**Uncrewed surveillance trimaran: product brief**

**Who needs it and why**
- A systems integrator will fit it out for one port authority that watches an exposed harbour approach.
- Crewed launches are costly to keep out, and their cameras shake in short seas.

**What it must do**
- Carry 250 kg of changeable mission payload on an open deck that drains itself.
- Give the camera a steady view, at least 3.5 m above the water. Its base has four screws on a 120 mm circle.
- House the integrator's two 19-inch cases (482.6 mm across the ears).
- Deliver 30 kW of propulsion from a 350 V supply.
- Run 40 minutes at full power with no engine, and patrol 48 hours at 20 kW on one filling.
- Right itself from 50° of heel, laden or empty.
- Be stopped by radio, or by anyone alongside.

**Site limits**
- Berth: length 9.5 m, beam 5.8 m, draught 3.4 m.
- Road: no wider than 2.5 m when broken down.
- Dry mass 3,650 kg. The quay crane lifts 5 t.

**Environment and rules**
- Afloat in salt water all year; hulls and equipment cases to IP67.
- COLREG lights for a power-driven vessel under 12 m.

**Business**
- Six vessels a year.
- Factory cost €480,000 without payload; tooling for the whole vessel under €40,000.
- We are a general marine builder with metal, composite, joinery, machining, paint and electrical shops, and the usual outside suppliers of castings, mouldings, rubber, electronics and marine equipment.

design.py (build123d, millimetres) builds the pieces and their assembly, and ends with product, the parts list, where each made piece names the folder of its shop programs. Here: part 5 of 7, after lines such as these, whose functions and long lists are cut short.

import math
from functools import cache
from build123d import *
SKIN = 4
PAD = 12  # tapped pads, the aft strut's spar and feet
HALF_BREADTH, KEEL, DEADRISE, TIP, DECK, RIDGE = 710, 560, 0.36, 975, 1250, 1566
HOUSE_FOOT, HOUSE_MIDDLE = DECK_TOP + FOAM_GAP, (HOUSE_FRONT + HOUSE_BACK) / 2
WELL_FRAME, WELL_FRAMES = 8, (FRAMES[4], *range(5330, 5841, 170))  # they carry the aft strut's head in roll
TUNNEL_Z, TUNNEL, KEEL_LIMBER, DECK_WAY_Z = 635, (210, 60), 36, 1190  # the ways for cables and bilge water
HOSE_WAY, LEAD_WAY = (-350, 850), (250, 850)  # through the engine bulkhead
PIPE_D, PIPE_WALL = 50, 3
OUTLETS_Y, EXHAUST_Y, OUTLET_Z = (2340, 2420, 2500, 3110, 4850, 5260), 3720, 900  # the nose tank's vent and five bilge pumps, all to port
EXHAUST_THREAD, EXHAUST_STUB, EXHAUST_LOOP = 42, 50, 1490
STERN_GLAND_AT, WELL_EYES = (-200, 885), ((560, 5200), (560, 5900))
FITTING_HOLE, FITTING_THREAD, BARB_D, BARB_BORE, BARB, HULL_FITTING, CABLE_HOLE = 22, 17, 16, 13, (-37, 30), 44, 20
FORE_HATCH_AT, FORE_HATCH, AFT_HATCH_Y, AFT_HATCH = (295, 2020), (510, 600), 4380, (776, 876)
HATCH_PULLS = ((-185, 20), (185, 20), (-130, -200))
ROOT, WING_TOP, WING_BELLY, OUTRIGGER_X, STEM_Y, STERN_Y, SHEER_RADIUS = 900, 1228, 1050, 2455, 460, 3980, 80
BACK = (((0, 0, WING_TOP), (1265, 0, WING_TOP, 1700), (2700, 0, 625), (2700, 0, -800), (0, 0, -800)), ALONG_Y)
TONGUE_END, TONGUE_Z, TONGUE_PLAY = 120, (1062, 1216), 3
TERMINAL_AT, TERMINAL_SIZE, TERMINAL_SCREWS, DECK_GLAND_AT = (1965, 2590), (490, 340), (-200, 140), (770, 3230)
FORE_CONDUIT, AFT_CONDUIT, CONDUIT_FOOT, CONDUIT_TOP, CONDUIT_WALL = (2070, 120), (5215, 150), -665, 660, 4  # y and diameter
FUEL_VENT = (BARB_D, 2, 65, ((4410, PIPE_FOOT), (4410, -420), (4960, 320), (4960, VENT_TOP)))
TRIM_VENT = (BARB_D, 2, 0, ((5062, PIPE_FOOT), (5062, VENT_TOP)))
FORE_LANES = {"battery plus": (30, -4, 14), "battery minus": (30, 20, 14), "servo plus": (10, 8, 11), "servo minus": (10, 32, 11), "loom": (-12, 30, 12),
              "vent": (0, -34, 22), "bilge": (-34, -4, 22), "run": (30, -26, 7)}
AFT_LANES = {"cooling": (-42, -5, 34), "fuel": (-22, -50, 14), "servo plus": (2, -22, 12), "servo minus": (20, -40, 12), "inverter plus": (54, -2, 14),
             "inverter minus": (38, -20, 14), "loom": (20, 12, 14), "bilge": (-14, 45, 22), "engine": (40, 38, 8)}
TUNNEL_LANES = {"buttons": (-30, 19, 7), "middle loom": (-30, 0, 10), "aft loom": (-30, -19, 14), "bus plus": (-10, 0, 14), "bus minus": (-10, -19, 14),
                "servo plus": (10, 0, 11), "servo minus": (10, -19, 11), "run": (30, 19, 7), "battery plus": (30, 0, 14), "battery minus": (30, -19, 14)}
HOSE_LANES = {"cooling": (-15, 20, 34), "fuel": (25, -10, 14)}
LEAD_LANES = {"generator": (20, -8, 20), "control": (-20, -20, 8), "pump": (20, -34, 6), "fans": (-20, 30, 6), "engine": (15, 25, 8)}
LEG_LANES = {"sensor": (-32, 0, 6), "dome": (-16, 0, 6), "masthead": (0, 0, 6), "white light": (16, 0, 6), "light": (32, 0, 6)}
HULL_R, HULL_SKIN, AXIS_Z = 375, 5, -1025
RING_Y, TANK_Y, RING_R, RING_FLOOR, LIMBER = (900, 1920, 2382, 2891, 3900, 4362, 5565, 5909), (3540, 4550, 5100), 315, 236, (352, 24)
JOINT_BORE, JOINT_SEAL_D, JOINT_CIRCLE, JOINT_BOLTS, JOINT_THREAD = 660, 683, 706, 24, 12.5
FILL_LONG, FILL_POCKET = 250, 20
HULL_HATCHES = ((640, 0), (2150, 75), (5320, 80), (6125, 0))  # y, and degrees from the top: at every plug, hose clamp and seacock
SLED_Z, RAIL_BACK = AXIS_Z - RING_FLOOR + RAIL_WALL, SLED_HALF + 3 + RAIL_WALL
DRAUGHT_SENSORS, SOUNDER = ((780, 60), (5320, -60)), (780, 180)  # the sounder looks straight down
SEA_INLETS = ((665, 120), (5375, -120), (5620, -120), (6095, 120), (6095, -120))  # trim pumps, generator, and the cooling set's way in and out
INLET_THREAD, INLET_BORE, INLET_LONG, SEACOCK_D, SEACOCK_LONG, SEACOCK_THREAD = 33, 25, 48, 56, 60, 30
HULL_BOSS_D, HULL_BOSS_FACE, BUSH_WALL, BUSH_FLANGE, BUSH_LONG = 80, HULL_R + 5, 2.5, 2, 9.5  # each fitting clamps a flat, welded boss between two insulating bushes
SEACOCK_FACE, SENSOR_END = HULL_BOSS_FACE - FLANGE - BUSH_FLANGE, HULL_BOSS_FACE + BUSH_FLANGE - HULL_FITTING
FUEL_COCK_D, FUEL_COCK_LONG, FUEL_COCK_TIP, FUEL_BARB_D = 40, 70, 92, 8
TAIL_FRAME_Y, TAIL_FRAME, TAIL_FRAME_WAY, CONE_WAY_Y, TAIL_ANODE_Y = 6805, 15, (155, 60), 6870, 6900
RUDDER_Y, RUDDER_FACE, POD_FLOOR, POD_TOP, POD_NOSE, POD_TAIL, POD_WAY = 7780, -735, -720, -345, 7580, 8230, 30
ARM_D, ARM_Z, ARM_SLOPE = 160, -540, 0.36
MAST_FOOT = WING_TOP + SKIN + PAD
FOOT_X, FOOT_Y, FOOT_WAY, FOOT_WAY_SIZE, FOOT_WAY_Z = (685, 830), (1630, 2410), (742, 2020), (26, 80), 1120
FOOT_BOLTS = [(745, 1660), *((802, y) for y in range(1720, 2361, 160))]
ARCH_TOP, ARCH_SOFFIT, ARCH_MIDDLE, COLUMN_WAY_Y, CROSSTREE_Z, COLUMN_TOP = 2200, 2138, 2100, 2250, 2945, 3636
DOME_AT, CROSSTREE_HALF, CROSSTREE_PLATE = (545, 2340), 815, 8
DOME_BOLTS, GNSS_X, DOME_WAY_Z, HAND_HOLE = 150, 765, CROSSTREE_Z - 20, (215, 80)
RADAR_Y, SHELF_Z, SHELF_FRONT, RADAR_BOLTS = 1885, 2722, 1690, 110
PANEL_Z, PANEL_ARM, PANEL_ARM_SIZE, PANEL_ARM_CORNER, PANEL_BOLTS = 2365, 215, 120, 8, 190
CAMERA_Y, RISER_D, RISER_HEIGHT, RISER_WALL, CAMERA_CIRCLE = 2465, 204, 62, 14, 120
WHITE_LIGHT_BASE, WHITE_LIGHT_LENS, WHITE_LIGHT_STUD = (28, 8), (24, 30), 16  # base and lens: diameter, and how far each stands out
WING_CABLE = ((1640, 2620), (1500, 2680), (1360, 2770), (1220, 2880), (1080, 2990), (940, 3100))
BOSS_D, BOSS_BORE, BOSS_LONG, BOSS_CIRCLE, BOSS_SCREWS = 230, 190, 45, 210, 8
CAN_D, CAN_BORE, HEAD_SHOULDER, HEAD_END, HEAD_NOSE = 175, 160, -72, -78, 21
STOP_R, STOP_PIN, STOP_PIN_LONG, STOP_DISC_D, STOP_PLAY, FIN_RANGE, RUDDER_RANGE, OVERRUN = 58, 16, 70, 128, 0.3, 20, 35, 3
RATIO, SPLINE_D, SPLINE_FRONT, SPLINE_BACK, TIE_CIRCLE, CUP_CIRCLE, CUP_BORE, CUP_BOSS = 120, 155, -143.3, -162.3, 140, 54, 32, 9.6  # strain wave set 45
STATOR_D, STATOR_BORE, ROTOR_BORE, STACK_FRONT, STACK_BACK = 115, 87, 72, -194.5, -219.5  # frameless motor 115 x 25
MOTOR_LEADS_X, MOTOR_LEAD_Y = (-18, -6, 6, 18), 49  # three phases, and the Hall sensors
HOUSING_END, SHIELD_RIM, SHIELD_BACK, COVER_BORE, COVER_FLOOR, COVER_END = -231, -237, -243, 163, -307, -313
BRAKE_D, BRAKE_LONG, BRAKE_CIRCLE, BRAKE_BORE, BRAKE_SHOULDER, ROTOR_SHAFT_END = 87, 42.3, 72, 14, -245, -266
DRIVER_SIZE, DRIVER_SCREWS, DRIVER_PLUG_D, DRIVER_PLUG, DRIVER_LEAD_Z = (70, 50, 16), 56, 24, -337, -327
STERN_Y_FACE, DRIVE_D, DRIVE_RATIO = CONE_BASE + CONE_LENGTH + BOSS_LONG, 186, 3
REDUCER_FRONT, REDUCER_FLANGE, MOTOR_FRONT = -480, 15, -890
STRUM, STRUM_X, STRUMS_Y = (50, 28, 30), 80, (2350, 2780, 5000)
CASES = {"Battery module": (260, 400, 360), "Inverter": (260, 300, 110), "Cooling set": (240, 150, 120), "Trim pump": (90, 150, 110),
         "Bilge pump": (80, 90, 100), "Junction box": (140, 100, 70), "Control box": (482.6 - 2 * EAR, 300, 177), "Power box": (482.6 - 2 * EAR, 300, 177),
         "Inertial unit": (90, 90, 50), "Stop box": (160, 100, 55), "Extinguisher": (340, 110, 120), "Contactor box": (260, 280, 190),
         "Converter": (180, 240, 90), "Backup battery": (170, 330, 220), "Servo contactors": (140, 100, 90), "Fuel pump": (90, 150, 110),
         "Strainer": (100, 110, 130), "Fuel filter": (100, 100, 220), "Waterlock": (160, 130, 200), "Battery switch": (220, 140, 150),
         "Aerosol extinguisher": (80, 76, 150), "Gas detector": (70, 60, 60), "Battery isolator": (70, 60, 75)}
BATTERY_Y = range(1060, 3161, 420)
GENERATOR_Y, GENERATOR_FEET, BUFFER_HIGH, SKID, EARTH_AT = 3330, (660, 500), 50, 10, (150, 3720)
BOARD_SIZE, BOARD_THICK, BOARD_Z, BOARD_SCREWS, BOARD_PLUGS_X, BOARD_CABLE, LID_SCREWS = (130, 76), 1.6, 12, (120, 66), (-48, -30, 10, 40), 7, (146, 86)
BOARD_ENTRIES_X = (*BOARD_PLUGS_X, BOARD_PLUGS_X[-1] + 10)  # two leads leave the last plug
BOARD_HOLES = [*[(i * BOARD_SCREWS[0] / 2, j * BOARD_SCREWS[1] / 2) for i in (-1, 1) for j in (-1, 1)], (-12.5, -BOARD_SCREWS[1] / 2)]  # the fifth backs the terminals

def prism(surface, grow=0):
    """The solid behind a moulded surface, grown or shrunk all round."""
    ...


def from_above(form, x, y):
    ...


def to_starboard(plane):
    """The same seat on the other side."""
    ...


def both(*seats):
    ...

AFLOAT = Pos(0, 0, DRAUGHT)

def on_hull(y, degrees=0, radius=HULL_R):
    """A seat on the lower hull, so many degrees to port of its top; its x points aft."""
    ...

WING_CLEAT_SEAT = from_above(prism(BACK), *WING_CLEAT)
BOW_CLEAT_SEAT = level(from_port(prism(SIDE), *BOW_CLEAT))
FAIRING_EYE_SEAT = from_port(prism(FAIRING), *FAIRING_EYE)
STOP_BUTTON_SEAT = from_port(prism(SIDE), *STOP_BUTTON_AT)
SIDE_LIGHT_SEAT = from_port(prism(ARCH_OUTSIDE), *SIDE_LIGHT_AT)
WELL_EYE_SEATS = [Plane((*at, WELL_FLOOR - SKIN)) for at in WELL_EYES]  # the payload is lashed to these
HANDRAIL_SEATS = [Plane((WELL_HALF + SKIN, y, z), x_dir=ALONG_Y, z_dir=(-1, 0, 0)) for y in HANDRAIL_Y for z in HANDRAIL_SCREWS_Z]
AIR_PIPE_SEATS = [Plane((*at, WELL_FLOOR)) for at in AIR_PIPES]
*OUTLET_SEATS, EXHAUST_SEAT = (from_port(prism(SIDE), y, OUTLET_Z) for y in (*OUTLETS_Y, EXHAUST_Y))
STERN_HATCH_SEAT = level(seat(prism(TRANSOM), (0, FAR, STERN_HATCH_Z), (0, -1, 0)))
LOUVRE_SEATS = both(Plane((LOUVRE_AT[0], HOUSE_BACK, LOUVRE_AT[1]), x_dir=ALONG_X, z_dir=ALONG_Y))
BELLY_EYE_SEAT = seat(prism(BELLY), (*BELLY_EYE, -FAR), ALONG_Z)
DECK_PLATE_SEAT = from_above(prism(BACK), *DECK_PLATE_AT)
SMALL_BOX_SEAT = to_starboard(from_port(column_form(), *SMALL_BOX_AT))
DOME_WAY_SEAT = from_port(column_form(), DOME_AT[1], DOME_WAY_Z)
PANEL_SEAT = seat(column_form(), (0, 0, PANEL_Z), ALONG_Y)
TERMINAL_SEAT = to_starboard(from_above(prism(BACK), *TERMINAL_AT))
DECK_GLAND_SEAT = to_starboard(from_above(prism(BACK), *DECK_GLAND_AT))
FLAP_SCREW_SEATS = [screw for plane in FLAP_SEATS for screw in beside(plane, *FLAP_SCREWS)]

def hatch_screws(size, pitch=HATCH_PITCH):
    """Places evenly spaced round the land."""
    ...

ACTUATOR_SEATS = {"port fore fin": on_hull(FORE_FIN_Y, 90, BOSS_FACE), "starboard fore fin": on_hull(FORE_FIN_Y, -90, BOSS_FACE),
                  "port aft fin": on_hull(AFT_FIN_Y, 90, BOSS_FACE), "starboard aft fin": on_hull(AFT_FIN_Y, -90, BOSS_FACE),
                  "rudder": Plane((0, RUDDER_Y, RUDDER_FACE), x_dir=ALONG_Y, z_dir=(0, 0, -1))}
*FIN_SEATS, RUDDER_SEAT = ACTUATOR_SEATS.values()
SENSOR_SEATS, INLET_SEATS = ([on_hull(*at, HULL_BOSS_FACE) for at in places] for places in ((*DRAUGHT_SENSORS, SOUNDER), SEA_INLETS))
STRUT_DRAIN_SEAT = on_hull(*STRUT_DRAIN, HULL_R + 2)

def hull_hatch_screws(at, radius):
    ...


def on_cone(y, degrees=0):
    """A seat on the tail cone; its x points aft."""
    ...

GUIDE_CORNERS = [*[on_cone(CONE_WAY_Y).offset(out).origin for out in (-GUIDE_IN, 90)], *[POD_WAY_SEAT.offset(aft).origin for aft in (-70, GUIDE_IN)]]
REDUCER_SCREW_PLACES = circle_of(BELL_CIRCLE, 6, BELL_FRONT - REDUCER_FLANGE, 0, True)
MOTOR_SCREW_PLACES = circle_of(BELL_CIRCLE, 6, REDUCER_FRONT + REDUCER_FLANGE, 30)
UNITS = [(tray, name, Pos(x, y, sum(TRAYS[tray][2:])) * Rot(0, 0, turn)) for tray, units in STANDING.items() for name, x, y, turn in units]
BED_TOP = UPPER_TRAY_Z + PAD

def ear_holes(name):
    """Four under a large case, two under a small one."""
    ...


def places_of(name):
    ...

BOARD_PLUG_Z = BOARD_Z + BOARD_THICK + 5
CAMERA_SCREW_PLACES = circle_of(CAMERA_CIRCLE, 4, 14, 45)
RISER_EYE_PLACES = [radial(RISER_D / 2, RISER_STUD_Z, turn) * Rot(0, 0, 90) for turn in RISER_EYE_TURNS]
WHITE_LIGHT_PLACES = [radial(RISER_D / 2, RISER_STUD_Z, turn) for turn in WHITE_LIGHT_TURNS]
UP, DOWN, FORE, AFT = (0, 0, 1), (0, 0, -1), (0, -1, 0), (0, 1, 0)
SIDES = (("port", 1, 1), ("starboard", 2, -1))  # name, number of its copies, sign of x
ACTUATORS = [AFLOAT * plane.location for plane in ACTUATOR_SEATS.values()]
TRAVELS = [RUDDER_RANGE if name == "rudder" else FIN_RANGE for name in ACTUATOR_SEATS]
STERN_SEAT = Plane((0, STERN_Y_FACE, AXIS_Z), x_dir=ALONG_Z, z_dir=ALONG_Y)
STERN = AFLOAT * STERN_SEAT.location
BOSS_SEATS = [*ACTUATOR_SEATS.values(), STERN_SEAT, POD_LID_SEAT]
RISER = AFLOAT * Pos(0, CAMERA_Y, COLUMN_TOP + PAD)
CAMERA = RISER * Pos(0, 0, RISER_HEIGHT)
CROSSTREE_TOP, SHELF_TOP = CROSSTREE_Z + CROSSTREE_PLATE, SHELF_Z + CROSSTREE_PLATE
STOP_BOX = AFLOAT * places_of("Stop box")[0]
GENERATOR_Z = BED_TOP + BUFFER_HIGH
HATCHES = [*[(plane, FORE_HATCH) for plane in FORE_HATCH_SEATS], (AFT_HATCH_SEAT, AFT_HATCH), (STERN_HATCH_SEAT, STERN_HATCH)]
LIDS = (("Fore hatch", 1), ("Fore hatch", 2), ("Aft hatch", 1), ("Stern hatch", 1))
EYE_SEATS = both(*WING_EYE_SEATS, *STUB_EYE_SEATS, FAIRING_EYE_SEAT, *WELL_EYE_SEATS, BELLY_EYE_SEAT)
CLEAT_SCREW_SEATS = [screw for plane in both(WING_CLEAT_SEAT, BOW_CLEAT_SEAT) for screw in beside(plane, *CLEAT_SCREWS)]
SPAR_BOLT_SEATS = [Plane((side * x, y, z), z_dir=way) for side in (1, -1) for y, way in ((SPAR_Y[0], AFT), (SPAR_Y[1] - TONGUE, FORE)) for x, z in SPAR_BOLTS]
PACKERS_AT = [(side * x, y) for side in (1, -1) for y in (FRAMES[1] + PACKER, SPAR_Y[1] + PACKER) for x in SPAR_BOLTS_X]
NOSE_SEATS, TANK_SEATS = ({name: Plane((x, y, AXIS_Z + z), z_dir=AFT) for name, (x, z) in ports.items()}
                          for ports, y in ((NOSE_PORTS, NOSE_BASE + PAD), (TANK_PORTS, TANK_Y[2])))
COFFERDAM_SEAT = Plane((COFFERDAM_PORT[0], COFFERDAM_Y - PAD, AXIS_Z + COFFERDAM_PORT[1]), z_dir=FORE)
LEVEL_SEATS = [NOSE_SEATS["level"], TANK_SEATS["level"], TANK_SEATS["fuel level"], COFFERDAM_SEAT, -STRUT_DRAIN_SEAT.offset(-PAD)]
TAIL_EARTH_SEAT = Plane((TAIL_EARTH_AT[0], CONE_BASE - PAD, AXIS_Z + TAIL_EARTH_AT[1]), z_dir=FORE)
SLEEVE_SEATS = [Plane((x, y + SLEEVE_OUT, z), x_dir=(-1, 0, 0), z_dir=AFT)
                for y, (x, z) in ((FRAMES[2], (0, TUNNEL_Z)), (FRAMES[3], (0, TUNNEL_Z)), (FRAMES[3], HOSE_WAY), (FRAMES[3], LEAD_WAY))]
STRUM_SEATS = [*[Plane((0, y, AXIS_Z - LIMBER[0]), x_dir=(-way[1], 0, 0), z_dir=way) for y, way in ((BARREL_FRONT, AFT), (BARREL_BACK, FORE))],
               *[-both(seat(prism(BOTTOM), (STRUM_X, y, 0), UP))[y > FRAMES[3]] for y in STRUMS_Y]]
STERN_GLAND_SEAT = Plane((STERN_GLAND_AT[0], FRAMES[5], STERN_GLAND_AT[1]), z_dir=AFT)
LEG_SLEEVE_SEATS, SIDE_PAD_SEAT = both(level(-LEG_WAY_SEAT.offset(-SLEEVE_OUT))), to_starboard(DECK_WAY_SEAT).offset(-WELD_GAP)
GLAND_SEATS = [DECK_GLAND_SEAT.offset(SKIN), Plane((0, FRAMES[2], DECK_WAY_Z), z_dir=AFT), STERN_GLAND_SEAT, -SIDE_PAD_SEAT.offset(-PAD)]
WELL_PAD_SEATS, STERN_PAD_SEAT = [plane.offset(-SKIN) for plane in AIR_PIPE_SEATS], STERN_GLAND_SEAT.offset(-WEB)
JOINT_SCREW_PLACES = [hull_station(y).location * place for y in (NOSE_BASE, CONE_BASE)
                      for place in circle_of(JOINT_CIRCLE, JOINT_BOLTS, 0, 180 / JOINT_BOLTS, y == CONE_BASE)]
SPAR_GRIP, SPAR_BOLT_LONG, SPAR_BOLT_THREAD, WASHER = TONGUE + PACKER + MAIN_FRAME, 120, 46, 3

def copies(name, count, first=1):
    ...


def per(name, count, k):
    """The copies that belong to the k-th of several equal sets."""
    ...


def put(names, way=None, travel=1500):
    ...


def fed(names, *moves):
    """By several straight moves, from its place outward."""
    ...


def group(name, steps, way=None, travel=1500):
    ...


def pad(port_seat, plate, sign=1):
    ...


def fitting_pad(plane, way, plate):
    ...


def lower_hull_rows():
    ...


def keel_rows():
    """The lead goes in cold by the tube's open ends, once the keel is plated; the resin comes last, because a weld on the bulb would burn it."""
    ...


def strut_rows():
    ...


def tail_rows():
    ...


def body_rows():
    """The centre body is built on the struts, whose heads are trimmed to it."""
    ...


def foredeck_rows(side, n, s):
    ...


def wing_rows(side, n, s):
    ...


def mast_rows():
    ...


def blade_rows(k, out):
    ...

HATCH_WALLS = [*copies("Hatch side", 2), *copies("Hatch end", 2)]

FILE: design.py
WELDMENTS = {
    "hull": lower_hull_rows() + strut_rows() + body_rows(), "mast frame": mast_rows(), "tail": tail_rows(),
    "trim tank": [("Trim bulkhead", None), *[(pipe, FORE, "Trim bulkhead") for pipe in copies("Fuel pipe", 2)], ("Fuel bulkhead", FORE, *copies("Fuel pipe", 2))],
    "aft barrel": [("Aft shell", None), ("@trim tank", FORE)], "keel": keel_rows(),
    "transom": [("Transom", None), *[(part, -STERN_HATCH_SEAT.z_dir, "Transom") for part in ("Stern hatch ring", *copies("Flap pad", 2))]],
    **{f"belly {side}": [(f"Wing belly {side}", None), pad(BELLY_EYE_SEAT, f"Wing belly {side}", s)] for side, _, s in SIDES},
    "nose": [("Nose", None), ("Nose flange", AFT, "Nose")],
    "hatch land": [("Hatch land", None), ("Aft hatch ring", DOWN, "Hatch land")],
    "well": [("Well", None), *[(wall, UP, "Well") for wall in HATCH_WALLS[:2]], *[(wall, UP, "Well", *HATCH_WALLS[:2]) for wall in HATCH_WALLS[2:]],
             ("@hatch land", UP), *[fitting_pad(plane, DOWN, "Well") for plane in WELL_PAD_SEATS],
             *[pad(plane, "Well", s) for plane in (*WELL_EYE_SEATS, *HANDRAIL_SEATS) for s in (1, -1)]],
    "fairing": [("Stern fairing", None), *[pad(FAIRING_EYE_SEAT, "Stern fairing", s) for s in (1, -1)], ("Fairing front", FORE, "Stern fairing"),
                ("Fairing back", AFT, "Stern fairing")],
    "deckhouse": [("House roof", None), ("House front", FORE, "House roof"), ("House back", AFT, "House roof")],
    **{f"{side} handrail": [(f"Handrail-{n}", None), (f"Handrail bar-{n}", (-s, 0, 0), f"Handrail-{n}")] for side, n, s in SIDES},
    **{f"foredeck {side[0]}": foredeck_rows(*side) for side in SIDES}, **{f"{side[0]} wing": wing_rows(*side) for side in SIDES},
    **{f"{name} blade": blade_rows(k, plane.z_dir) for k, (name, plane) in enumerate(ACTUATOR_SEATS.items(), 1)},
}
PANEL_WELDS = [("Well", "Engine bulkhead"), *[("Well", frame) for frame in copies("Well frame", len(WELL_FRAMES))], ("Well", "Stern bulkhead"),
               *[("Aft bottom", pipe) for pipe in ("Filler pipe", "Fuel vent pipe", "Trim vent pipe")],
               ("Well", "Filler pipe"), ("Fuel bulkhead", "Aft shell"), ("Trim bulkhead", "Aft shell"), ("Aft shell", "Middle shell"),
               ("Keel post", "Cofferdam bulkhead"), ("Keel post", "Middle shell"), ("Keel skin", "Middle shell"), ("Gas elbow", "Fore side port"),
               *[("Hatch land", wall) for wall in HATCH_WALLS],
               *[("Transom", other) for other in (*copies("Aft bottom", 2), "Outlet side", "Aft side", *copies("Scupper pipe", 2))],
               *[(f"Wing belly {side}", other) for side, n, _ in SIDES for other in (f"Fore spar-{n}", f"Aft spar-{n}", f"Inner side {side}", f"Root rib-{n}")],
               ("Stern fairing", "Deck"), ("Fairing front", "Deck"), ("Foredeck port", "Foredeck starboard"),
               *[(f"Foredeck {side}", other) for side, _, _ in SIDES
                 for other in (f"Fore side {side}", "Collision bulkhead", "Fore main frame", "Aft main frame")]]


def welding(weldment):
    steps = []
    for name, way, *_ in WELDMENTS[weldment]:
        if name[0] == "@":
            steps += group(name[1:], welding(name[1:]), way)
        elif isinstance(way, str):
            steps.append(poured(name))
        else:
            steps.append(fed(name, *way) if isinstance(way, list) else put(name, way, 4500 if way in (FORE, AFT) else 2500))
    return steps


def joined(how, *pairs):
    return [[*put(pair)["put"], how] for pair in pairs]


def stop_of(k):
    return "Rudder stop-1" if TRAVELS[k - 1] == RUDDER_RANGE else f"Fin stop-{k}"


def actuator_steps(k):
    name, plane = list(ACTUATOR_SEATS.items())[k - 1]
    out, aft = plane.z_dir, plane.x_dir

    def outer(piece, count=1, travel=300):
        return put(per(piece, count, k), out, travel)

    def inner(piece, count=1, travel=300):
        return put(per(piece, count, k), -out, travel)

    bearings = [put([f"Stock cone-{n}", f"Stock cup-{n}"], out, 300) for n in (2 * k - 1, 2 * k)]
    stock = [put(f"Stock-{k}"), put(stop_of(k), -out, 300), inner("Flexspline"), inner("Cup screw", 8), outer("Encoder ring"), bearings[0]]
    rotor = [put(f"Rotor shaft-{k}"), outer("Actuator rotor"), put([f"Front bearing {part} ring-{k}" for part in ("inner", "outer")], out, 80),
             put([f"Rear bearing {part} ring-{k}" for part in ("inner", "outer")], -out, 80), put([f"Wave key-{k}", f"Brake key-{k}"], aft, 20)]
    motor = [put(f"Motor housing-{k}"), inner("Actuator stator"), *group(f"{name} rotor", rotor, -out, 200), inner("End shield"), outer("Wave generator"),
             outer("Wave washer"), outer("Wave screw"), inner("Brake hub"), inner("Brake clip"), inner("Brake"), inner("Brake screw", 3)]
    cover = [put(f"Driver cover-{k}"), outer("Servo driver"), inner("Driver screw", 2)]
    cartridge = [put(f"Bearing head-{k}"), inner("Stop pin"), inner("O-ring"), inner("Encoder reader"), inner("Reader screw", 2),
                 *group(f"{name} stock", stock, -out, 300), bearings[1], outer("Stock collar"),
                 *[put(seal, out, 200) for seal in per("Stock seal", 2, k)], inner("Spacer"), inner("Circular spline"), *group(f"{name} motor", motor, -out, 150),
                 inner("Tie screw", 6), *group(f"{name} cover", cover, -out, 150), inner("Cover screw", 3), put(f"Blade key-{k}", aft, 30)]
    return [*group(f"{name} actuator", cartridge, out, 400), outer("Boss screw", BOSS_SCREWS), *group(f"{name} blade", welding(f"{name} blade"), out, 200),
            outer("Blade washer"), outer("Blade screw", travel=350), outer("Blade plug")]


def sideways(name, places, frame=STERN):
    """Screws under an overhang: each comes in square to the axis, and then goes home."""
    seats = [Plane(frame * place) for place in places]
    return [fed(f"{name}-{k}", plane.z_dir * 35, plane.x_dir * 200) for k, plane in enumerate(seats, 1)]


def stern_steps():
    k = len(ACTUATORS) + 1
    shaft = [put("Propeller shaft"), put(["Thrust cone-1", "Thrust cup-1"], AFT, 400), put(["Thrust cone-2", "Thrust cup-2"], FORE, 150),
             put("Lip seal-1", AFT, 400), put("Face seal head", AFT, 400)]
    motor = [put(["Drive motor", "Drive rotor"]), put("Motor key", UP, 30), put(["Reducer case", "Reducer sun", "Reducer carrier"], AFT, 100),
             *sideways("Motor screw", MOTOR_SCREW_PLACES), put("Shaft key-2", UP, 30)]
    drive = [put("Stern tube"), put("Water bearing", AFT, 150), put("Face seal seat", FORE, 200), put(f"O-ring-{k}", FORE, 200),
             *group("shaft", shaft, FORE, 450), put("Thrust shim", FORE, 100), put("Bell housing", FORE, 100), put(copies("Bell screw", 6), FORE, 200),
             put("Lip seal-2", FORE, 200), fed("Shaft key-1", (0, 0, 15), (0, -200, 0)), put("Grease nipple", UP, 30),
             put("Coupling", FORE, 200), put("Coupling screw", STERN_SEAT.y_dir, 80), *group("geared motor", motor, FORE, 100),
             *sideways("Reducer screw", REDUCER_SCREW_PLACES)]
    return [*group("stern drive", drive, AFT, 950), put(per("Boss screw", BOSS_SCREWS, k), AFT, 40), put("Propeller key", UP, 30), put("Propeller", AFT, 150),
            put("Spinner", AFT, 50), put("Lock washer", AFT, 50), put("Spinner screw", AFT, 200)]


def unit_steps(tray_name, travel):
    """Each case comes down onto its tray, and then its screws."""
    steps, screws, seen = [], 0, {}
    for on_tray, name, place in UNITS:
        seen[name] = seen.get(name, 0) + 1
        if on_tray == tray_name:
            unit = f"{name}-{seen[name]}"
            if name == "Stop box":
                steps.append({"group": "stop box", "steps": [put(unit), put("Stop board", UP, 60), put(copies("Board screw", len(BOARD_HOLES)), UP, 60),
                                                             put("Stop box lid", UP, 20), put(copies("Lid screw", 4), UP, 30)]})
            for names in ("@stop box" if name == "Stop box" else unit, copies("Unit screw", len(ear_holes(name)), screws + 1)):
                if on_tray == "Electronics tray" and place.position.Y != FORE_HATCH_AT[1]:
                    steps.append(through_fore_hatch(names, place.position, (0, 0, 200)))
                elif on_tray == "Power tray" and place.position.Y == OUTLETS_Y[4]:
                    steps.append(through_aft_hatch(names, place.position, (0, 0, 120)))
                elif on_tray == "Switch shelf":
                    hatch = on_hull(*HULL_HATCHES[1])
                    moves = (Vector(0, 0, 130), Vector(0, hatch.origin.Y - place.position.Y, 0), hatch.z_dir * travel)
                    steps.append(fed(names, *[move for move in moves if move.length]))
                else:
                    steps.append(put(names, UP, travel))
        screws += len(ear_holes(name))
    return steps


def through(opening, names, at, *moves):
    """After its first moves, a piece goes level to the middle of an opening overhead, and up."""
    there = sum(map(Vector, moves), Vector(at))
    return fed(names, *moves, (opening[0] - there.X, opening[1] - there.Y, 0), (0, 0, RIDGE + 200 - there.Z))


def through_fore_hatch(names, at, *moves):
    return through((math.copysign(FORE_HATCH_AT[0], Vector(at).X), FORE_HATCH_AT[1]), names, at, *moves)


def through_aft_hatch(names, at, *moves):
    return through((0, AFT_HATCH_Y), names, at, *moves)


def through_house(names, at, *moves):
    return through((0, HOUSE_MIDDLE), names, at, *moves)


def spar_bolt_steps():
    """Packers and bolts are passed in through the fore hatches; the nuts go on through the fore main frame, or come in by the deckhouse."""
    steps = [through_fore_hatch(f"Packer-{k}", (x, y, sum(TONGUE_Z) / 2), (0, 0, -160)) for k, (x, y) in enumerate(PACKERS_AT, 1)]
    for k, plane in enumerate(SPAR_BOLT_SEATS, 1):
        at, way = plane.origin, plane.z_dir
        steps.append(through_fore_hatch(f"Spar bolt-{k}", at, way * (SPAR_BOLT_LONG + 5)))
        for name in (f"Spar washer-{k}", f"Spar nut-{k}"):
            ahead = through_fore_hatch(name, at - way * SPAR_GRIP, way * -70, (-at.X, 0, 900 - at.Z), way * 300)
            steps.append(ahead if at.Y < FORE_HATCH_AT[1] else through_house(name, at - way * SPAR_GRIP, way * -70))
    return steps


def plumbing_steps():
    """Transits, strum boxes and outlets go into the empty centre body."""
    strums, sleeves = [plane.origin for plane in STRUM_SEATS], [plane.origin for plane in SLEEVE_SEATS]
    return [through_fore_hatch("Fore transit", (0, FORE_CONDUIT[0], CONDUIT_TOP), (0, 0, 250)),
            through_aft_hatch("Aft transit", (0, AFT_CONDUIT[0], CONDUIT_TOP), (0, 0, 180), (150, 0, 0), (0, -400, 0)),
            through_house("Tunnel transit-1", sleeves[0], (0, 120, 0), (0, 0, 300)), through_aft_hatch("Tunnel transit-2", sleeves[1], (0, 100, 0), (0, 0, 200)),
            through_aft_hatch("Hose transit", sleeves[2], (0, 100, 0)), through_aft_hatch("Lead transit", sleeves[3], (0, 100, 0)),
            through_fore_hatch("Strum box-3", strums[2], (0, 0, 300)), through_house("Strum box-4", strums[3], (0, 0, 300)),
            through_aft_hatch("Strum box-5", strums[4], (0, 0, 200), (0, -200, 0)), through_house("Cable gland-2", GLAND_SEATS[1].origin, (0, 60, 0)),
            fed("Cable gland-3", (0, 60, 0), (-STERN_GLAND_AT[0], 0, 0), (0, 800, 0)),
            *[through_fore_hatch(f"Leg transit-{n}", plane.origin, plane.z_dir * 120) for n, plane in enumerate(LEG_SLEEVE_SEATS, 1)],
            through_house("Cable gland-4", GLAND_SEATS[3].origin, GLAND_SEATS[3].z_dir * 60),
            *[put(f"Hull outlet-{k}", plane.z_dir, 60) for k, plane in enumerate(OUTLET_SEATS, 1)], put("Exhaust outlet", EXHAUST_SEAT.z_dir, 80),
            through_house("Exhaust nut", EXHAUST_SEAT.origin, EXHAUST_SEAT.z_dir * -80), put(copies("Air pipe", 2), UP, 400)]


def mast_steps():
    ahead = PANEL_SEAT.z_dir
    steps = [*welding("mast frame"), put(["Radome", "Radar scanner"], FORE, 500), put(copies("Radar screw", 4), DOWN, 120), put("Sensor panel", ahead, 100),
             put(copies("Panel screw", 4), -ahead, 30)]
    for _, n, _ in SIDES:
        steps.append(fed(f"Grommet-{n}", both(DOME_WAY_SEAT)[n - 1].z_dir * (HAND_HOLE[0] - DOME_WAY_SEAT.origin.X - 10), (0, 0, -150)))
        steps += [put([f"{part}-{n}" for part in ("Dome", "Dome yoke", "Dome dish")], UP, 400), put(per("Dome screw", 4, n), DOWN, 80),
                  put(f"Positioning antenna-{n}", UP, 30)]
    steps += [put(light, plane.z_dir, 40) for light, plane in zip(("Port light", "Starboard light"), both(SIDE_LIGHT_SEAT))]
    steps += [put(f"White light-{k}", Plane(place).z_dir, 40) for k, place in enumerate(WHITE_LIGHT_PLACES, 1)]
    return steps + [put("Small box", SMALL_BOX_SEAT.z_dir, 40),
                    *[put(f"Eye bolt-{k}", Plane(place).z_dir, 40) for k, place in enumerate(RISER_EYE_PLACES, len(EYE_SEATS) + 1)],
                    put(["Camera base", "Camera arm", "Camera head", "Thermal window", "Daylight window"], UP, 100),
                    *sideways("Camera screw", CAMERA_SCREW_PLACES, CAMERA)]


def poured(name):
    return {**put(name), "in_place": "poured"}


def order_of_work():
    order = [*welding("hull"), fed(["Hose connector-3", "Fuel cock", *copies("Level sensor", 2, 2)], (0, 60, 0), (0, 0, 300), (0, 1300, 0)),
             fed("Level sensor-4", (0, -60, 0), (0, 0, 300), (0, -3100, 0)), fed("Level sensor-5", STRUT_DRAIN_SEAT.z_dir * -150, (0, 1300, 0))]
    fittings = [*zip((*copies("Draught sensor", 2), "Echo sounder"), copies("Hull nut", 3), SENSOR_SEATS),
                *zip(copies("Sea inlet", len(SEA_INLETS)), copies("Seacock", len(SEA_INLETS)), INLET_SEATS)]
    bushes = [per(f"{name} bush", 2, k + 1) for name, seats in (("Sensor", SENSOR_SEATS), ("Inlet", INLET_SEATS)) for k in range(len(seats))]
    for (outer, inner, plane), (outer_bush, inner_bush) in zip(fittings, bushes):
        moves = plane.z_dir * -150, (0, -600 if plane.origin.Y < TANK_Y[0] else 1200, 0)
        order += [put(outer_bush, plane.z_dir, 60), put(outer, plane.z_dir, 60), fed(inner_bush, *moves), fed(inner, *moves)]
    for n, (sled, way) in enumerate((("Battery sled", FORE), ("Motor sled", AFT)), 1):
        order += group(sled.lower(), [put(sled), *unit_steps(sled, 400)], way, 3100)
        order += [fed(screw, (0, 0, -25), (-100 * s, 0, 0), Vector(way) * 300) for screw, s in zip(per("Lock screw", 2, n), (1, -1))]
        order.append(fed(f"Strum box-{n}", (0, 0, 60), Vector(way) * 200))
    order += unit_steps("Switch shelf", 400)
    order += [step for k in range(1, len(FIN_SEATS) + 1) for step in actuator_steps(k)]
    nose = [poured("Nose fill"), put([*copies("Hose connector", 2), "Level sensor-1"], AFT, 60)]
    tail = [poured("Tail fill"), put("Earth screw-2", FORE, 60), *stern_steps(), *actuator_steps(len(ACTUATORS)),
            *group("pod lid", [put("Pod lid"), put(f"O-ring-{len(BOSS_SEATS)}", DOWN, 60)], UP, 60), put(per("Boss screw", BOSS_SCREWS, len(BOSS_SEATS)), UP, 40)]
    for n, (end, fitting_out, way) in enumerate((("nose", nose, FORE), ("tail", tail, AFT)), 1):
        order += [put(f"Joint gasket-{n}", way, 50), put(f"Joint shim-{n}", way, 50), *group(end, welding(end) + fitting_out, way, 150)]
        order += [fed(screw, Vector(way) * FILL_LONG / 2, (place.position.X, 0, place.position.Z - AXIS_Z))
                  for screw, place in zip(per("Joint screw", JOINT_BOLTS, n), JOINT_SCREW_PLACES[(n - 1) * JOINT_BOLTS:])]
    for k, at in enumerate(HULL_HATCHES, 1):  # once every plug and hose is joined through it
        screws = hull_hatch_screws(at, HULL_R)
        order += [put(f"{layer}-{k}", on_hull(*at).z_dir, 60) for layer in ("Hull hatch gasket", "Hull hatch")]
        order += [put(screw, plane.z_dir, 30) for screw, plane in zip(per("Hull hatch screw", len(screws), k), screws)]
    for side, n, s in SIDES:
        order += group(f"{side} wing", [*welding(f"{side} wing"), put(per("Root gasket", 2, n), (-s, 0, 0), ROOT)], (s, 0, 0), ROOT)
    order += plumbing_steps()
    order += [*spar_bolt_steps(), *unit_steps("Electronics tray", 800), *unit_steps("Power tray", 700), *unit_steps("Generator bed", 700)]
    order += [put("Earth screw", UP, 700), put(copies("Buffer", 4), UP, 700), put("Generator", UP, 700), put(copies("Generator screw", 4), UP, 40)]
    house = [*welding("deckhouse"), put(copies("Louvre", 2), AFT, 80), put(copies("Louvre screw", 8), FORE, 80)]
    order += [put("House gasket", UP, 700), *group("deckhouse", house, UP, 400),
              *[put(per("House screw", 3, n), (s, 0, 0), 30) for _, n, s in SIDES]]
    first = 1
    for (hatch, n), (plane, size) in zip(LIDS, HATCHES):
        lid, out, count = f"{hatch}-{n}", plane.z_dir, len(hatch_screws(size))
        with_pulls = [put(lid), put(per("Hatch pull", len(HATCH_PULLS), n), out, 30), put(per("Pull nut", len(HATCH_PULLS), n), -out, 30)]
        order += [put(f"{hatch} gasket-{n}", out, 50), *(group(f"{SIDES[n - 1][0]} lid", with_pulls, out, 50) if size == FORE_HATCH else [put(lid, out, 50)]),
                  put(copies("Hatch screw", count, first), out, 50)]
        first += count
    order += [put(copies(name, count), STERN_HATCH_SEAT.z_dir, 50) for name, count in (("Scupper flap", 2), ("Flap strip", 2), ("Flap screw", len(FLAP_SCREW_SEATS)))]
    order += [*group("mast", mast_steps(), UP, 500), put(copies("Mast screw", 2 * len(FOOT_BOLTS)), UP, 60)]
    for name, seats in (("Eye bolt", EYE_SEATS), ("Wing cleat", both(WING_CLEAT_SEAT)), ("Bow cleat", both(BOW_CLEAT_SEAT)),
                        ("Stop button", both(STOP_BUTTON_SEAT)), ("Cable gland", GLAND_SEATS[:1]), ("Wing terminal", [TERMINAL_SEAT]),
                        ("Cleat screw", CLEAT_SCREW_SEATS), ("Deck plate", both(DECK_PLATE_SEAT))):
        order += [put(f"{name}-{k}", plane.z_dir, 60) for k, plane in enumerate(seats, 1)]
    for side, n, s in SIDES:
        order += [{"group": f"{side} handrail", "steps": welding(f"{side} handrail")}, fed(f"@{side} handrail", (-30 * s, 0, 0), (0, 0, 1500)),
                  put(per("Handrail screw", 4, n), (-s, 0, 0), 80)]
    return order + [put(copies("Terminal screw", 2), TERMINAL_SEAT.z_dir, 80)]



RED_LINE, BLACK_LINE, EARTH_LINE, HOSE = "orange rubber", "black rubber", "green rubber", "grey rubber"
ENGINE_BACK = GENERATOR_Y + 200
SMALL_HOSE, DRIVER_LEAD, FUEL_HOSE = 22, 16, 14  # fuel hose is ISO 7840 A1


def run(d, *corners, finish=BLACK_LINE):
    """A cable from corner to corner, bent to a little over three diameters."""
    points = [Vector(corner) + AFLOAT.position for corner in corners]
    ways = [(b - a).normalized() for a, b in zip(points, points[1:])]
    through = [(points[0], ways[0])]
    for corner, before, after in zip(points[1:], ways, ways[1:]):
        reach = max(3.3 * d * math.tan(math.radians(before.get_angle(after)) / 2), d)
        through += [(corner - before * reach, before), (corner + after * reach, after)]
    through.append((points[-1], ways[-1]))
    return {"d": d, "finish": finish, "through": [["hull", [round(v, 2) for v in point], [round(v, 4) for v in way]] for point, way in through]}


def face_of(name, side, number=1):
    """How far along x, y or z a case reaches: side is "port", "starboard", "fore", "aft" or "top"."""
    box = (places_of(name)[number - 1] * Solid.make_box(*CASES[name], Plane((-CASES[name][0] / 2, -CASES[name][1] / 2, 0)))).bounding_box()
    return {"port": box.max.X, "starboard": box.min.X, "fore": box.min.Y, "aft": box.max.Y, "top": box.max.Z}[side]


def spot(name, side, a=0, b=0, number=1):
    """A point on a case: on its top, a to port and b aft of the middle; on a wall, a to port or aft of the middle and b above the tray."""
    at, face = places_of(name)[number - 1].position, face_of(name, side, number)
    if side == "top":
        return Vector(at.X + a, at.Y + b, face)
    return Vector(face, at.Y + a, at.Z + b) if side in ("port", "starboard") else Vector(at.X + a, face, at.Z + b)


def moved(point, **places):
    """The same point at another x, y or z."""
    return Vector(*(places.get(axis, value) for axis, value in zip("xyz", Vector(point))))


def over(start, z, end):
    """Up or down to a height, level across, and on to the end."""
    return start, moved(start, z=z), moved(end, z=z), end


def across(name, side, other, a, b, numbers=(1, 1)):
    """Straight from a wall of one case to the wall of another that faces it."""
    start, facing = spot(name, side, a, b, numbers[0]), {"port": "starboard", "starboard": "port", "fore": "aft", "aft": "fore"}[side]
    return start, moved(start, **{"y" if side in ("fore", "aft") else "x": face_of(other, facing, numbers[1])})


def hose(d, *corners):
    return run(d, *corners, finish=HOSE)


def fore_lane(name):
    return Vector(FORE_LANES[name][0], FORE_CONDUIT[0] + FORE_LANES[name][1], CONDUIT_TOP)


def aft_lane(name):
    return Vector(AFT_LANES[name][0], AFT_CONDUIT[0] + AFT_LANES[name][1], CONDUIT_TOP)


def down(lane, z, rise, end):
    """From a height down a strut, then level so far above the lower hull's axis, and down to the end."""
    return moved(lane, z=z), *over(lane, AXIS_Z + rise, end)[1:]


def along(way, lane, *stations):
    """Through a bulkhead's transit."""
    return [Vector(way[0] + lane[0], y, way[1] + lane[1]) for y in stations]


def tunnel(name, start, end):
    """Down from one (y, z), along the keel under the trays, and up to another."""
    first, last = along((0, TUNNEL_Z), TUNNEL_LANES[name], start[0], end[0])
    return moved(first, z=start[1]), first, last, moved(last, z=end[1])


def driver_plug(plane, way=1):
    return plane.from_local_coords((way * DRIVER_PLUG_D / 2, 0, DRIVER_LEAD_Z))


def tip(plane, end=1):
    """Of a fitting's barb or plug."""
    return plane.offset(BARB[end]).origin


def actuator_leads(plane):
    driver_z, (half_x, half_y) = COVER_FLOOR + DRIVER_SIZE[2] / 2, (size / 2 for size in DRIVER_SIZE[:2])
    way, brake_z = -TIE_CIRCLE / 2, SHIELD_BACK - 25
    leads = (*[(5, (x, MOTOR_LEAD_Y, STACK_BACK - 6.5), (x, MOTOR_LEAD_Y, driver_z), (x, half_y, driver_z)) for x in MOTOR_LEADS_X],
             (3, (0, -BRAKE_D / 2, brake_z), (0, -62, brake_z), (0, -62, driver_z), (0, -half_y, driver_z)),
             (3, (way, 0, HEAD_END - 12), (way, 0, driver_z), (-half_x, 0, driver_z)))
    return [run(d, *map(plane.from_local_coords, corners)) for d, *corners in leads]


def seacock_lines(k, d, unit, number, supply):
    """Its hose to a case, and its lead from the pump with which it opens."""
    y, degrees = SEA_INLETS[k - 1]
    (cock, bend), (plug, corner) = ([on_hull(at, degrees, SEACOCK_FACE - SEACOCK_LONG - out).origin for out in (0, d + 1)] for at in (y, y - 23))
    return [hose(d, cock, bend, moved(bend, x=face_of(unit, "port" if degrees > 0 else "starboard", number))), run(5, plug, *over(corner, AXIS_Z - 70, supply))]


def fore_hull_cables():
    def cell(k, x, y):
        return spot("Battery module", "top", x, y, k)

    links, box = face_of("Battery module", "top") + 55, lambda x, y: spot("Junction box", "top", x, y)
    water, level_plug, strum = tip(NOSE_SEATS["water"]), tip(NOSE_SEATS["level"]), STRUM_SEATS[0].from_local_coords((0, STRUM[1] / 2, STRUM[2] / 2))
    trim, bilge, gauge = spot("Trim pump", "fore", 0, 85), spot("Bilge pump", "fore", 0, 60), spot("Junction box", "fore", -10, 15)
    cables = [run(14, *over(cell(k, 80, 150), links, cell(k + 1, 80, -150)), finish=RED_LINE) for k in (1, 2, 4, 5)]
    cables += [run(14, *over(cell(1, -100, -100), links, cell(6, -100, 150)), finish=RED_LINE)]
    cables += [run(6, *over(cell(k, 110, 175), links - 25, cell(k + 1, 110, -175))) for k in range(1, len(BATTERY_Y))]
    cables += [run(DRIVER_LEAD, driver_plug(plane), moved(box(x, -30), z=AXIS_Z), box(x, -30)) for plane, x in zip(FIN_SEATS, (58, -58))]
    cables += [run(6, *across("Junction box", side, unit, x, 45)) for side, unit, x in (("fore", "Trim pump", 55), ("fore", "Bilge pump", -60), ("aft", "Battery module", 0))]
    sensor, sounder = [on_hull(*DRAUGHT_SENSORS[0], radius).origin for radius in (SENSOR_END, 240)], on_hull(*SOUNDER, SENSOR_END).origin
    under_sled = moved(sounder, z=SLED_Z - 30)
    cables += [run(6, *sensor, box(58, 5) + Vector(0, 0, 45), box(58, 5)),
               run(6, sounder, under_sled, *over(moved(under_sled, x=-RAIL_BACK - 20), face_of("Junction box", "top") + 45, box(-58, 5)))]
    cables += [run(6, *across("Battery switch", side, unit, 0, 40)) for side, unit in (("fore", "Aerosol extinguisher"), ("aft", "Gas detector"))]
    leak, limber, alarm = tip(COFFERDAM_SEAT), AXIS_Z - LIMBER[0] + 6, spot("Junction box", "fore", 0, 30)
    cables += [run(6, *across("Battery switch", "starboard", "Battery module", -80, 80, (1, 3))),
               run(6, leak, leak - Vector(0, 40, 0), (0, leak.Y - 120, limber), (0, RING_Y[0] - 25, limber), (HULL_BOSS_D / 2, SOUNDER[0], limber),
                   (0, 545, limber), moved(alarm, y=545), alarm)]
    return cables + [*seacock_lines(1, SMALL_HOSE, "Trim pump", 1, spot("Trim pump", "top", 0, 55)),
                     hose(SMALL_HOSE, water, moved(water, y=500), moved(trim, y=500), trim), run(6, level_plug, moved(level_plug, y=500), moved(gauge, y=540), gauge),
                     hose(SMALL_HOSE, strum, moved(strum, z=bilge.Z), moved(bilge, y=570), bilge)]

def aft_hull_cables():
    box, high = lambda x, y: spot("Junction box", "top", x, y, 2), spot("Bilge pump", "top", 0, 25, 2)
    strum, supply = STRUM_SEATS[1].from_local_coords((0, STRUM[1] / 2, STRUM[2] / 2)), spot("Junction box", "port", -25, 30, 2)
    cables = [run(DRIVER_LEAD, driver_plug(plane), moved(driver_plug(plane), y=6000), moved(box(x, -35), z=AXIS_Z), box(x, -35))
              for plane, x in zip(FIN_SEATS[2:], (40, 10))]
    water, level_plug, fuel_plug = (tip(TANK_SEATS[port]) for port in ("water", "level", "fuel level"))
    fuel, coil = TANK_SEATS["fuel"].offset(FUEL_COCK_TIP).origin, TANK_SEATS["fuel"].offset(45).origin + Vector(0, 0, FUEL_COCK_D / 2)
    for lay, d, start, y, end in ((hose, SMALL_HOSE, water, 5215, spot("Trim pump", "fore", 0, 60, 2)), (run, 6, level_plug, 5215, spot("Trim pump", "fore", 22, 45, 2)),
                                  (run, 6, fuel_plug, 5235, spot("Trim pump", "fore", 32, 25, 2)), (hose, FUEL_HOSE, fuel, 5245, spot("Fuel pump", "fore", 0, 60))):
        cables.append(lay(d, start, moved(start, y=y), moved(end, y=y), end))
    feed, leak, alarm = spot("Fuel pump", "fore", 0, 90), LEVEL_SEATS[4], spot("Trim pump", "top", 10, -60, 2)
    cables += [run(5, coil, moved(coil, z=feed.Z), feed), run(6, tip(leak), leak.offset(100).origin, alarm + Vector(0, 0, 120), alarm)]
    cables += [*seacock_lines(2, SMALL_HOSE, "Trim pump", 2, spot("Trim pump", "top", 0, -23, 2)), *seacock_lines(3, 34, "Strainer", 1, spot("Fuel pump", "top", -30, 55)),
               *[line for k, x in ((4, 100), (5, -100)) for line in seacock_lines(k, SMALL_HOSE, "Cooling set", 1, spot("Cooling set", "top", x, -23))]]
    sensor, gauge = (on_hull(*DRAUGHT_SENSORS[1], radius).origin for radius in (SENSOR_END, 240)), spot("Trim pump", "top", -20, -55, 2)
    pump = spot("Trim pump", "aft", 0, 30, 2)
    return cables + [run(6, *sensor, gauge + Vector(0, 0, 120), gauge),
                     run(10, supply, moved(supply, x=180), moved(pump, x=180, y=5500), moved(pump, y=5500), pump),
                     run(6, *across("Junction box", "starboard", "Bilge pump", 25, 40, (2, 2))), run(8, *across("Junction box", "fore", "Cooling set", 0, 40, (2, 1))),
                     run(6, *across("Cooling set", "fore", "Inverter", 70, 40)), hose(SMALL_HOSE, *across("Cooling set", "fore", "Inverter", -70, 60)),
                     hose(SMALL_HOSE, strum, strum + Vector(0, 0, 55), (-250, strum.Y, AXIS_Z - 170), (-250, strum.Y, high.Z + 80), high + Vector(0, 0, 80), high)]


def tail_cables():
    motor, level_z, way = STERN_Y_FACE + MOTOR_FRONT, AXIS_Z - 27, on_cone(CONE_WAY_Y)
    plug, box = driver_plug(RUDDER_SEAT, -1), spot("Junction box", "top", 50, 35, 2)
    frame_z, earth = AXIS_Z + TAIL_FRAME_WAY[0], TAIL_EARTH_SEAT.offset(4).origin
    starts = (*[(16, spot("Inverter", "top", x, 110), RED_LINE) for x in (-20, 0, 20)], (8, spot("Inverter", "top", 40, 110), BLACK_LINE),
              (SMALL_HOSE, spot("Inverter", "top", -44, 110), HOSE), (SMALL_HOSE, spot("Cooling set", "top", -70, 20), HOSE))
    cables = [run(d, start, moved(start, z=level_z), (start.X, motor, level_z), finish=finish) for d, start, finish in starts]
    return cables + [*[lead for plane in ACTUATOR_SEATS.values() for lead in actuator_leads(plane)],
                     run(DRIVER_LEAD, plug, moved(plug, y=POD_NOSE + 70), (0, POD_NOSE + 70, ARM_Z), GUIDE_CORNERS[2], GUIDE_CORNERS[1],
                         moved(way.offset(-62).origin, z=frame_z - 12), (0, 6720, frame_z - 12), (box.X, 6450, AXIS_Z + 180),
                         moved(box, z=AXIS_Z + 180), box),
                     run(6, earth + Vector(0, 0, 6.5), moved(earth, z=AXIS_Z - DRIVE_D / 2), finish=EARTH_LINE)]


def trunk_cables():
    """Along the tunnel under the trays, and down the struts."""
    power = face_of("Power box", "port")
    cables = []
    for pole, s, k in (("plus", 1, 3), ("minus", -1, 4)):
        battery, servo, bus = (f"{line} {pole}" for line in ("battery", "servo", "bus"))
        rise, z = 2210 + 15 * s, 730 + 12 * s
        start = spot("Contactor box", "fore", TUNNEL_LANES[battery][0], 60 + 20 * s)
        cables.append(run(14, start, *tunnel(battery, (3985 - 15 * s, start.Z), (rise, z)),
                          *down(fore_lane(battery), z, 250, spot("Battery switch", "top", -25, -30 * s)), finish=RED_LINE))
        start, end = spot("Battery module", "top", 80, 50 * s, k), spot("Battery switch", "top", -45, -85 * s)
        cables.append(run(14, *over(start, start.Z + 55, end), finish=RED_LINE))
        lane = aft_lane(f"inverter {pole}")
        start = spot("Contactor box", "aft", lane.X, 160)
        cables.append(run(14, start, *down(lane, start.Z, 135, spot("Inverter", "top", lane.X - 20, 40)), finish=RED_LINE))
        start = spot("Servo contactors", "port", 25 - 10 * s, 30)
        cables.append(run(11, start, *tunnel(servo, (start.Y, start.Z), (rise, z)),
                          *down(fore_lane(servo), z, 210 + 10 * s, spot("Junction box", "top", 20, 15 - 15 * s))))
        start, lane = spot("Servo contactors", "top", 30 + 15 * s), aft_lane(servo)
        cables.append(run(12, start, moved(start, z=822 + 10 * s), (-70, 5040, 822 + 10 * s),
                          *down(lane, 822 + 10 * s, 175 + 10 * s, spot("Junction box", "top", 10, 15 + 15 * s, 2))))
        start = spot("Battery isolator", "starboard", 17, 55) if pole == "plus" else spot("Backup battery", "starboard", 0, 55)
        cables.append(run(14, start, *tunnel(bus, (start.Y, start.Z), (rise - 5, 900 + 12 * s)), (power, rise - 5, 900 + 12 * s)))
    terminal, inlet = spot("Backup battery", "fore", 20, 160), spot("Battery isolator", "top", 20, -15)
    outlet, rail = spot("Battery isolator", "starboard", 10, 30), spot("Servo contactors", "port", -10, 30)
    cables += [run(16, terminal, moved(inlet, z=terminal.Z), inlet), run(12, *across("Battery isolator", "starboard", "Converter", 0, 60)),
               run(16, outlet, moved(outlet, x=60), moved(rail, x=60), rail),
               run(12, *across("Converter", "port", "Backup battery", 0, 60)), run(16, *across("Servo contactors", "port", "Backup battery", -34, 65))]
    middle, loom = spot("Junction box", "starboard", -30, 50, 3), fore_lane("loom")
    return cables + [
        run(12, (power, loom.Y, 860), *down(loom, 860, 180, spot("Junction box", "top", -10, 25))),
        run(10, (power, 2220, 865), *tunnel("middle loom", (2220, 865), (middle.Y, middle.Z)), middle),
        run(14, (power, 2190, 840), *tunnel("aft loom", (2190, 840), (4865, 765)), (-45, 4960, 765), (-45, 5050, 765), (135, 5130, 765), (135, 5245, 765),
            *down(aft_lane("loom"), 765, 215, spot("Junction box", "top", 45, 0, 2))),
    ]


def bay_cables():
    power, control, contactors = face_of("Power box", "port"), face_of("Control box", "starboard"), face_of("Contactor box", "fore")
    plugs = [(STOP_BOX * Pos(x, 4 - BOARD_SIZE[1] / 2, BOARD_PLUG_Z)).position - AFLOAT.position for x in BOARD_ENTRIES_X]
    port_button, button = (plane.offset(SKIN - 45).origin for plane in both(STOP_BUTTON_SEAT))
    gland, pump, fans = STERN_GLAND_SEAT.origin, spot("Bilge pump", "starboard", -30, 85, 3), [plane.offset(SKIN - 40).origin - Vector(0, 0, 77) for plane in LOUVRE_SEATS]
    ways = {name: along(LEAD_WAY, lane, 3770, 3950) for name, lane in LEAD_LANES.items()}
    return [
        run(20, (ways["generator"][0].X, ENGINE_BACK - 5, GENERATOR_Z + 200), moved(ways["generator"][0], y=3600, z=GENERATOR_Z + 200), ways["generator"][0],
            moved(ways["generator"][0], y=4200), moved(ways["generator"][0], x=face_of("Contactor box", "port"), y=4200), finish=RED_LINE),
        run(8, (ways["control"][0].X, ENGINE_BACK - 5, GENERATOR_Z + 200), moved(ways["control"][0], y=3600, z=GENERATOR_Z + 200), *ways["control"],
            moved(ways["control"][1], x=100, y=4010), moved(ways["control"][1], x=100, y=contactors)),
        run(8, (ways["engine"][0].X, ENGINE_BACK - 10, GENERATOR_Z + 245), moved(ways["engine"][0], y=3600, z=GENERATOR_Z + 245), *ways["engine"],
            (320, 4100, 875), (320, 4850, 875), (42, 5060, 875), *down(aft_lane("engine"), 875, 260, spot("Fuel pump", "top", 25, -45))),
        run(6, *over(spot("Junction box", "top", 50, -30, 3), 790, (275, 4800, 790))[:3], *ways["pump"][::-1], (400, 3700, 785), (400, 3040, 785),
            moved(spot("Bilge pump", "aft", 0, 25, 4), y=3040), spot("Bilge pump", "aft", 0, 25, 4)),
        run(6, *over(spot("Junction box", "top", 20, -30, 3), 815, (275, 4780, 815))[:3], (275, 4400, 880), *ways["fans"][::-1], moved(fans[0], y=3755, z=1100), fans[0]),
        run(6, fans[0] + Vector(-78, 0, 77), fans[1] + Vector(78, 0, 77)),
        run(10, *across("Contactor box", "aft", "Converter", -100, 60), finish=RED_LINE), run(6, *across("Contactor box", "aft", "Converter", -115, 30)),
        run(6, *over(spot("Junction box", "top", -50, -30, 3), 790, spot("Converter", "top", 70, 90))[:2], (30, 4780, 790),
            *over(spot("Converter", "top", 70, 90), 790, spot("Converter", "top", 70, 90))[2:]),
        run(BOARD_CABLE, spot("Contactor box", "aft", -110, 125), moved(spot("Servo contactors", "top", -30, -20), z=spot("Contactor box", "aft", 0, 125).Z),
            spot("Servo contactors", "top", -30, -20)),
        run(8, (EARTH_AT[0], GENERATOR_Y + 280, GENERATOR_Z + 5), (EARTH_AT[0], 3650, GENERATOR_Z + 5), (EARTH_AT[0], 3660, BED_TOP + 4),
            (EARTH_AT[0], EARTH_AT[1] - 6.5, BED_TOP + 4), finish=EARTH_LINE),
        run(10, (power, 1870, 880), (control, 1870, 880)),
        run(6, (control, 1830, 790), (110, 1830, 790), (110, 1720, 790), (face_of("Inertial unit", "port"), 1720, 790)),
        run(6, spot("Power box", "aft", 0, 85), moved(pump, x=-FORE_HATCH_AT[0]), pump),
        run(6, *across("Junction box", "starboard", "Bilge pump", -10, 25, (3, 5))),
        run(BOARD_CABLE, (power, 2160, plugs[0].Z), moved(plugs[0], y=2160), plugs[0]),
        run(BOARD_CABLE, (control, 2200, plugs[2].Z), moved(plugs[2], y=2200), plugs[2]),
        run(BOARD_CABLE, plugs[1], *tunnel("buttons", (2380, plugs[1].Z), (4430, 865)), (-30, 4900, 865), moved(gland, y=5050), moved(gland, y=6200),
            (gland.X, button.Y, gland.Z), (button.X + 100, button.Y, gland.Z), button + Vector(100, 0, -5), button - Vector(0, 0, 5)),
        run(BOARD_CABLE, button + Vector(0, 0, 5), button + Vector(100, 0, 5), button + Vector(100, 0, 140), port_button + Vector(-100, 0, 140),
            port_button - Vector(100, 0, 0), port_button),
        run(BOARD_CABLE, plugs[3], moved(plugs[3], y=2430), *tunnel("run", (2380, plugs[3].Z), (3930, 795)), (TUNNEL_LANES["run"][0], contactors, 795)),
        run(BOARD_CABLE, plugs[4], moved(plugs[4], y=2420), moved(plugs[4], y=2370, z=810), *down(fore_lane("run"), 810, 215, spot("Battery switch", "top", 25, -60))),
    ]


def trunk_hoses():
    outlets = [(plane.offset(-120).origin, tip(plane.offset(SKIN), 0)) for plane in OUTLET_SEATS]
    strums, vent = [plane.offset(STRUM[2]).origin for plane in STRUM_SEATS[2:]], fore_lane("vent")
    suctions = [spot("Bilge pump", "fore", 0, 45, 3), spot("Bilge pump", "fore", 0, 45, 4), spot("Bilge pump", "aft", 0, 45, 5)]
    cooling, fuel = along(HOSE_WAY, HOSE_LANES["cooling"], ENGINE_BACK, 4880), along(HOSE_WAY, HOSE_LANES["fuel"], EXHAUST_Y, 4800)
    hoses = [(SMALL_HOSE, strum, moved(strum, z=end.Z), moved(end, y=strum.Y), end) for strum, end in zip(strums[:2], suctions)]
    hoses += [
        (SMALL_HOSE, strums[2], moved(strums[2], z=suctions[2].Z), suctions[2] + Vector(0, 35, 0), suctions[2]),
        (SMALL_HOSE, tip(NOSE_SEATS["vent"]), *over(vent, NOSE_SEATS["vent"].origin.Z, moved(vent, z=1200))[2:], (0, OUTLETS_Y[0], 1200),
         moved(outlets[0][0], z=1200), *outlets[0]),
        (SMALL_HOSE, *outlets[1][::-1], (450, OUTLETS_Y[1], 1000), moved(fore_lane("bilge"), y=OUTLETS_Y[1], z=1000),
         *down(fore_lane("bilge"), 1000, 250, spot("Bilge pump", "top", -10, 10))),
        (SMALL_HOSE, spot("Bilge pump", "port", 0, 60, 3), moved(spot("Bilge pump", "port", 0, 60, 3), x=450), *outlets[2]),
        (SMALL_HOSE, spot("Bilge pump", "port", 0, 70, 4), moved(spot("Bilge pump", "port", 0, 70, 4), x=500), *outlets[3]),
        (SMALL_HOSE, spot("Bilge pump", "top", number=5), moved(spot("Bilge pump", "top", number=5), z=OUTLET_Z), outlets[4][1]),
        (SMALL_HOSE, outlets[5][1], *down(aft_lane("bilge"), OUTLET_Z, 250, spot("Bilge pump", "top", -10, -25, 2))),
        (34, *cooling, *down(aft_lane("cooling"), 820, 40, spot("Strainer", "top", 10, -25))),
        (FUEL_HOSE, moved(fuel[0], x=face_of("Fuel filter", "starboard")), *fuel, *down(aft_lane("fuel"), 780, -20, spot("Fuel pump", "top"))),
        *[(FUEL_HOSE, start, moved(start, y=ENGINE_BACK)) for start in (spot("Fuel filter", "fore", x, 190) for x in (-20, 20))],
    ]
    for (_, _, _, corners), plane in zip((FUEL_VENT, TRIM_VENT), AIR_PIPE_SEATS):
        start, end = Vector(0, *corners[-1]), tip(plane, 0)
        hoses.append((SMALL_HOSE, start, moved(start, z=725), moved(start, x=280, z=745), (end.X, start.Y - 130, 835), moved(end, z=835), end))
    wet, lifted, outlet = spot("Waterlock", "top", -40), spot("Waterlock", "top", 40), EXHAUST_SEAT.offset(SKIN - EXHAUST_STUB).origin
    return [*[hose(*corners) for corners in hoses], run(PIPE_D, (wet.X, ENGINE_BACK, 1170), moved(wet, z=1170), wet),
            run(PIPE_D, *over(lifted, EXHAUST_LOOP, moved(outlet, x=480)), outlet)]


def mast_cables():
    """Five in each leg, side by side."""
    cables = []
    for _, _, s in SIDES:
        light, dome = both(SIDE_LIGHT_SEAT)[s < 0].offset(-16).origin, (s * DOME_AT[0], DOME_AT[1])
        level, shelf = DOME_WAY_Z, SHELF_Z - 32
        to_dome = [(s * 40, dome[1], level - 130), (s * 40, dome[1], level), (*dome, level + 3), (*dome, CROSSTREE_TOP)]
        to_camera = [(15, CAMERA_Y, COLUMN_TOP - 240), (15, CAMERA_Y, COLUMN_TOP + PAD + RISER_HEIGHT)]
        to_radar = [(0, COLUMN_WAY_Y, shelf), (0, RADAR_Y, shelf), (0, RADAR_Y, SHELF_TOP)]
        to_panel = [PANEL_SEAT.offset(depth).origin for depth in (-100, SKIN + PANEL_ARM + CROSSTREE_PLATE)]
        to_box = [SMALL_BOX_SEAT.offset(depth).origin for depth in (-60, -PAD)]
        stud = (RISER * WHITE_LIGHT_PLACES[s > 0] * Pos(0, 0, -WHITE_LIGHT_STUD)).position - AFLOAT.position
        to_white = [*[(0, CAMERA_Y + s * 15, z) for z in (COLUMN_TOP - 240, stud.Z)], stud]
        for (lane, _, _), ends in zip(LEG_LANES.values(), (to_radar if s > 0 else to_panel, to_dome, to_camera if s > 0 else to_box, to_white, None)):
            y = FOOT_WAY[1] + lane
            inside, outside = (LEG_SLEEVE_SEATS[s < 0].from_local_coords((-lane, 0, z)) for z in (55, -105))
            leg = [moved(inside, x=s * face_of("Control box", "port"), z=880), moved(inside, z=880), inside, outside, (s * FOOT_WAY[0], y, MAST_FOOT), (s * 645, y, 1857)]
            head = [(s * 332, y, ARCH_TOP - 30), (s * 40, COLUMN_WAY_Y + lane, ARCH_TOP - 30), (s * 40, COLUMN_WAY_Y + lane, ARCH_TOP + 50)]
            cables.append(run(6, *leg, *([*head, *ends] if ends else [(light.X, y + 60, light.Z), light])))
        cables.append(run(4, (s * (GNSS_X - 30), DOME_AT[1], CROSSTREE_TOP + 4), (s * (DOME_AT[0] + 141), DOME_AT[1], CROSSTREE_TOP + 4)))
    return cables


def wing_cable():
    gland, box = DECK_GLAND_SEAT.origin, face_of("Control box", "aft")
    on_wing = [to_starboard(from_above(prism(BACK), x, y)).offset(SKIN + 6).origin for x, y in WING_CABLE]
    return run(8, TERMINAL_SEAT.from_local_coords((-TERMINAL_SIZE[0] / 2 - 5, 0, SKIN + 5)), *on_wing, gland + Vector(-50, -40, 62), gland + Vector(0, 0, 62),
               (gland.X, gland.Y, DECK_WAY_Z), (-600, gland.Y, DECK_WAY_Z), (-600, 2850, DECK_WAY_Z), (0, 2750, DECK_WAY_Z), (0, 2560, DECK_WAY_Z),
               (180, 2450, 900), (180, box, 900))


# ---------------------------------------------------------------- Parts list

PLATE, BAR, STAINLESS, RUBBER, SPONGE, RESIN = "aluminium 5052-H32", "aluminium 6061-T6", "stainless steel 316", "rubber EPDM", "foam", "cast epoxy"
GREY, BLACK, ANTIFOULING, PRIMER, CAMERA_GREY = "#46525e paint", "#1c1e21 paint", "#272c31 paint", "light grey paint", "#6f747b paint"


def made(material, finish, *names):
    return {name: {"folder": name.lower().replace(" ", "_"), "material": material, "finish": finish} for name in names}


def handed(*names):
    return [f"{name} {side}" for name in names for side, _, _ in SIDES]


def lettered(name, letters="ABCD"):
    return [f"{name} {letter}" for letter in letters]


def bought(what, material, finish, grams, threads=()):
    return {"bought": what, "material": material, "finish": finish, "grams": grams, **({"threads": list(threads)} if threads else {})}


def standard(what, *names):
    return {name: {"bought": what, "finish": "stainless steel"} for name in names}
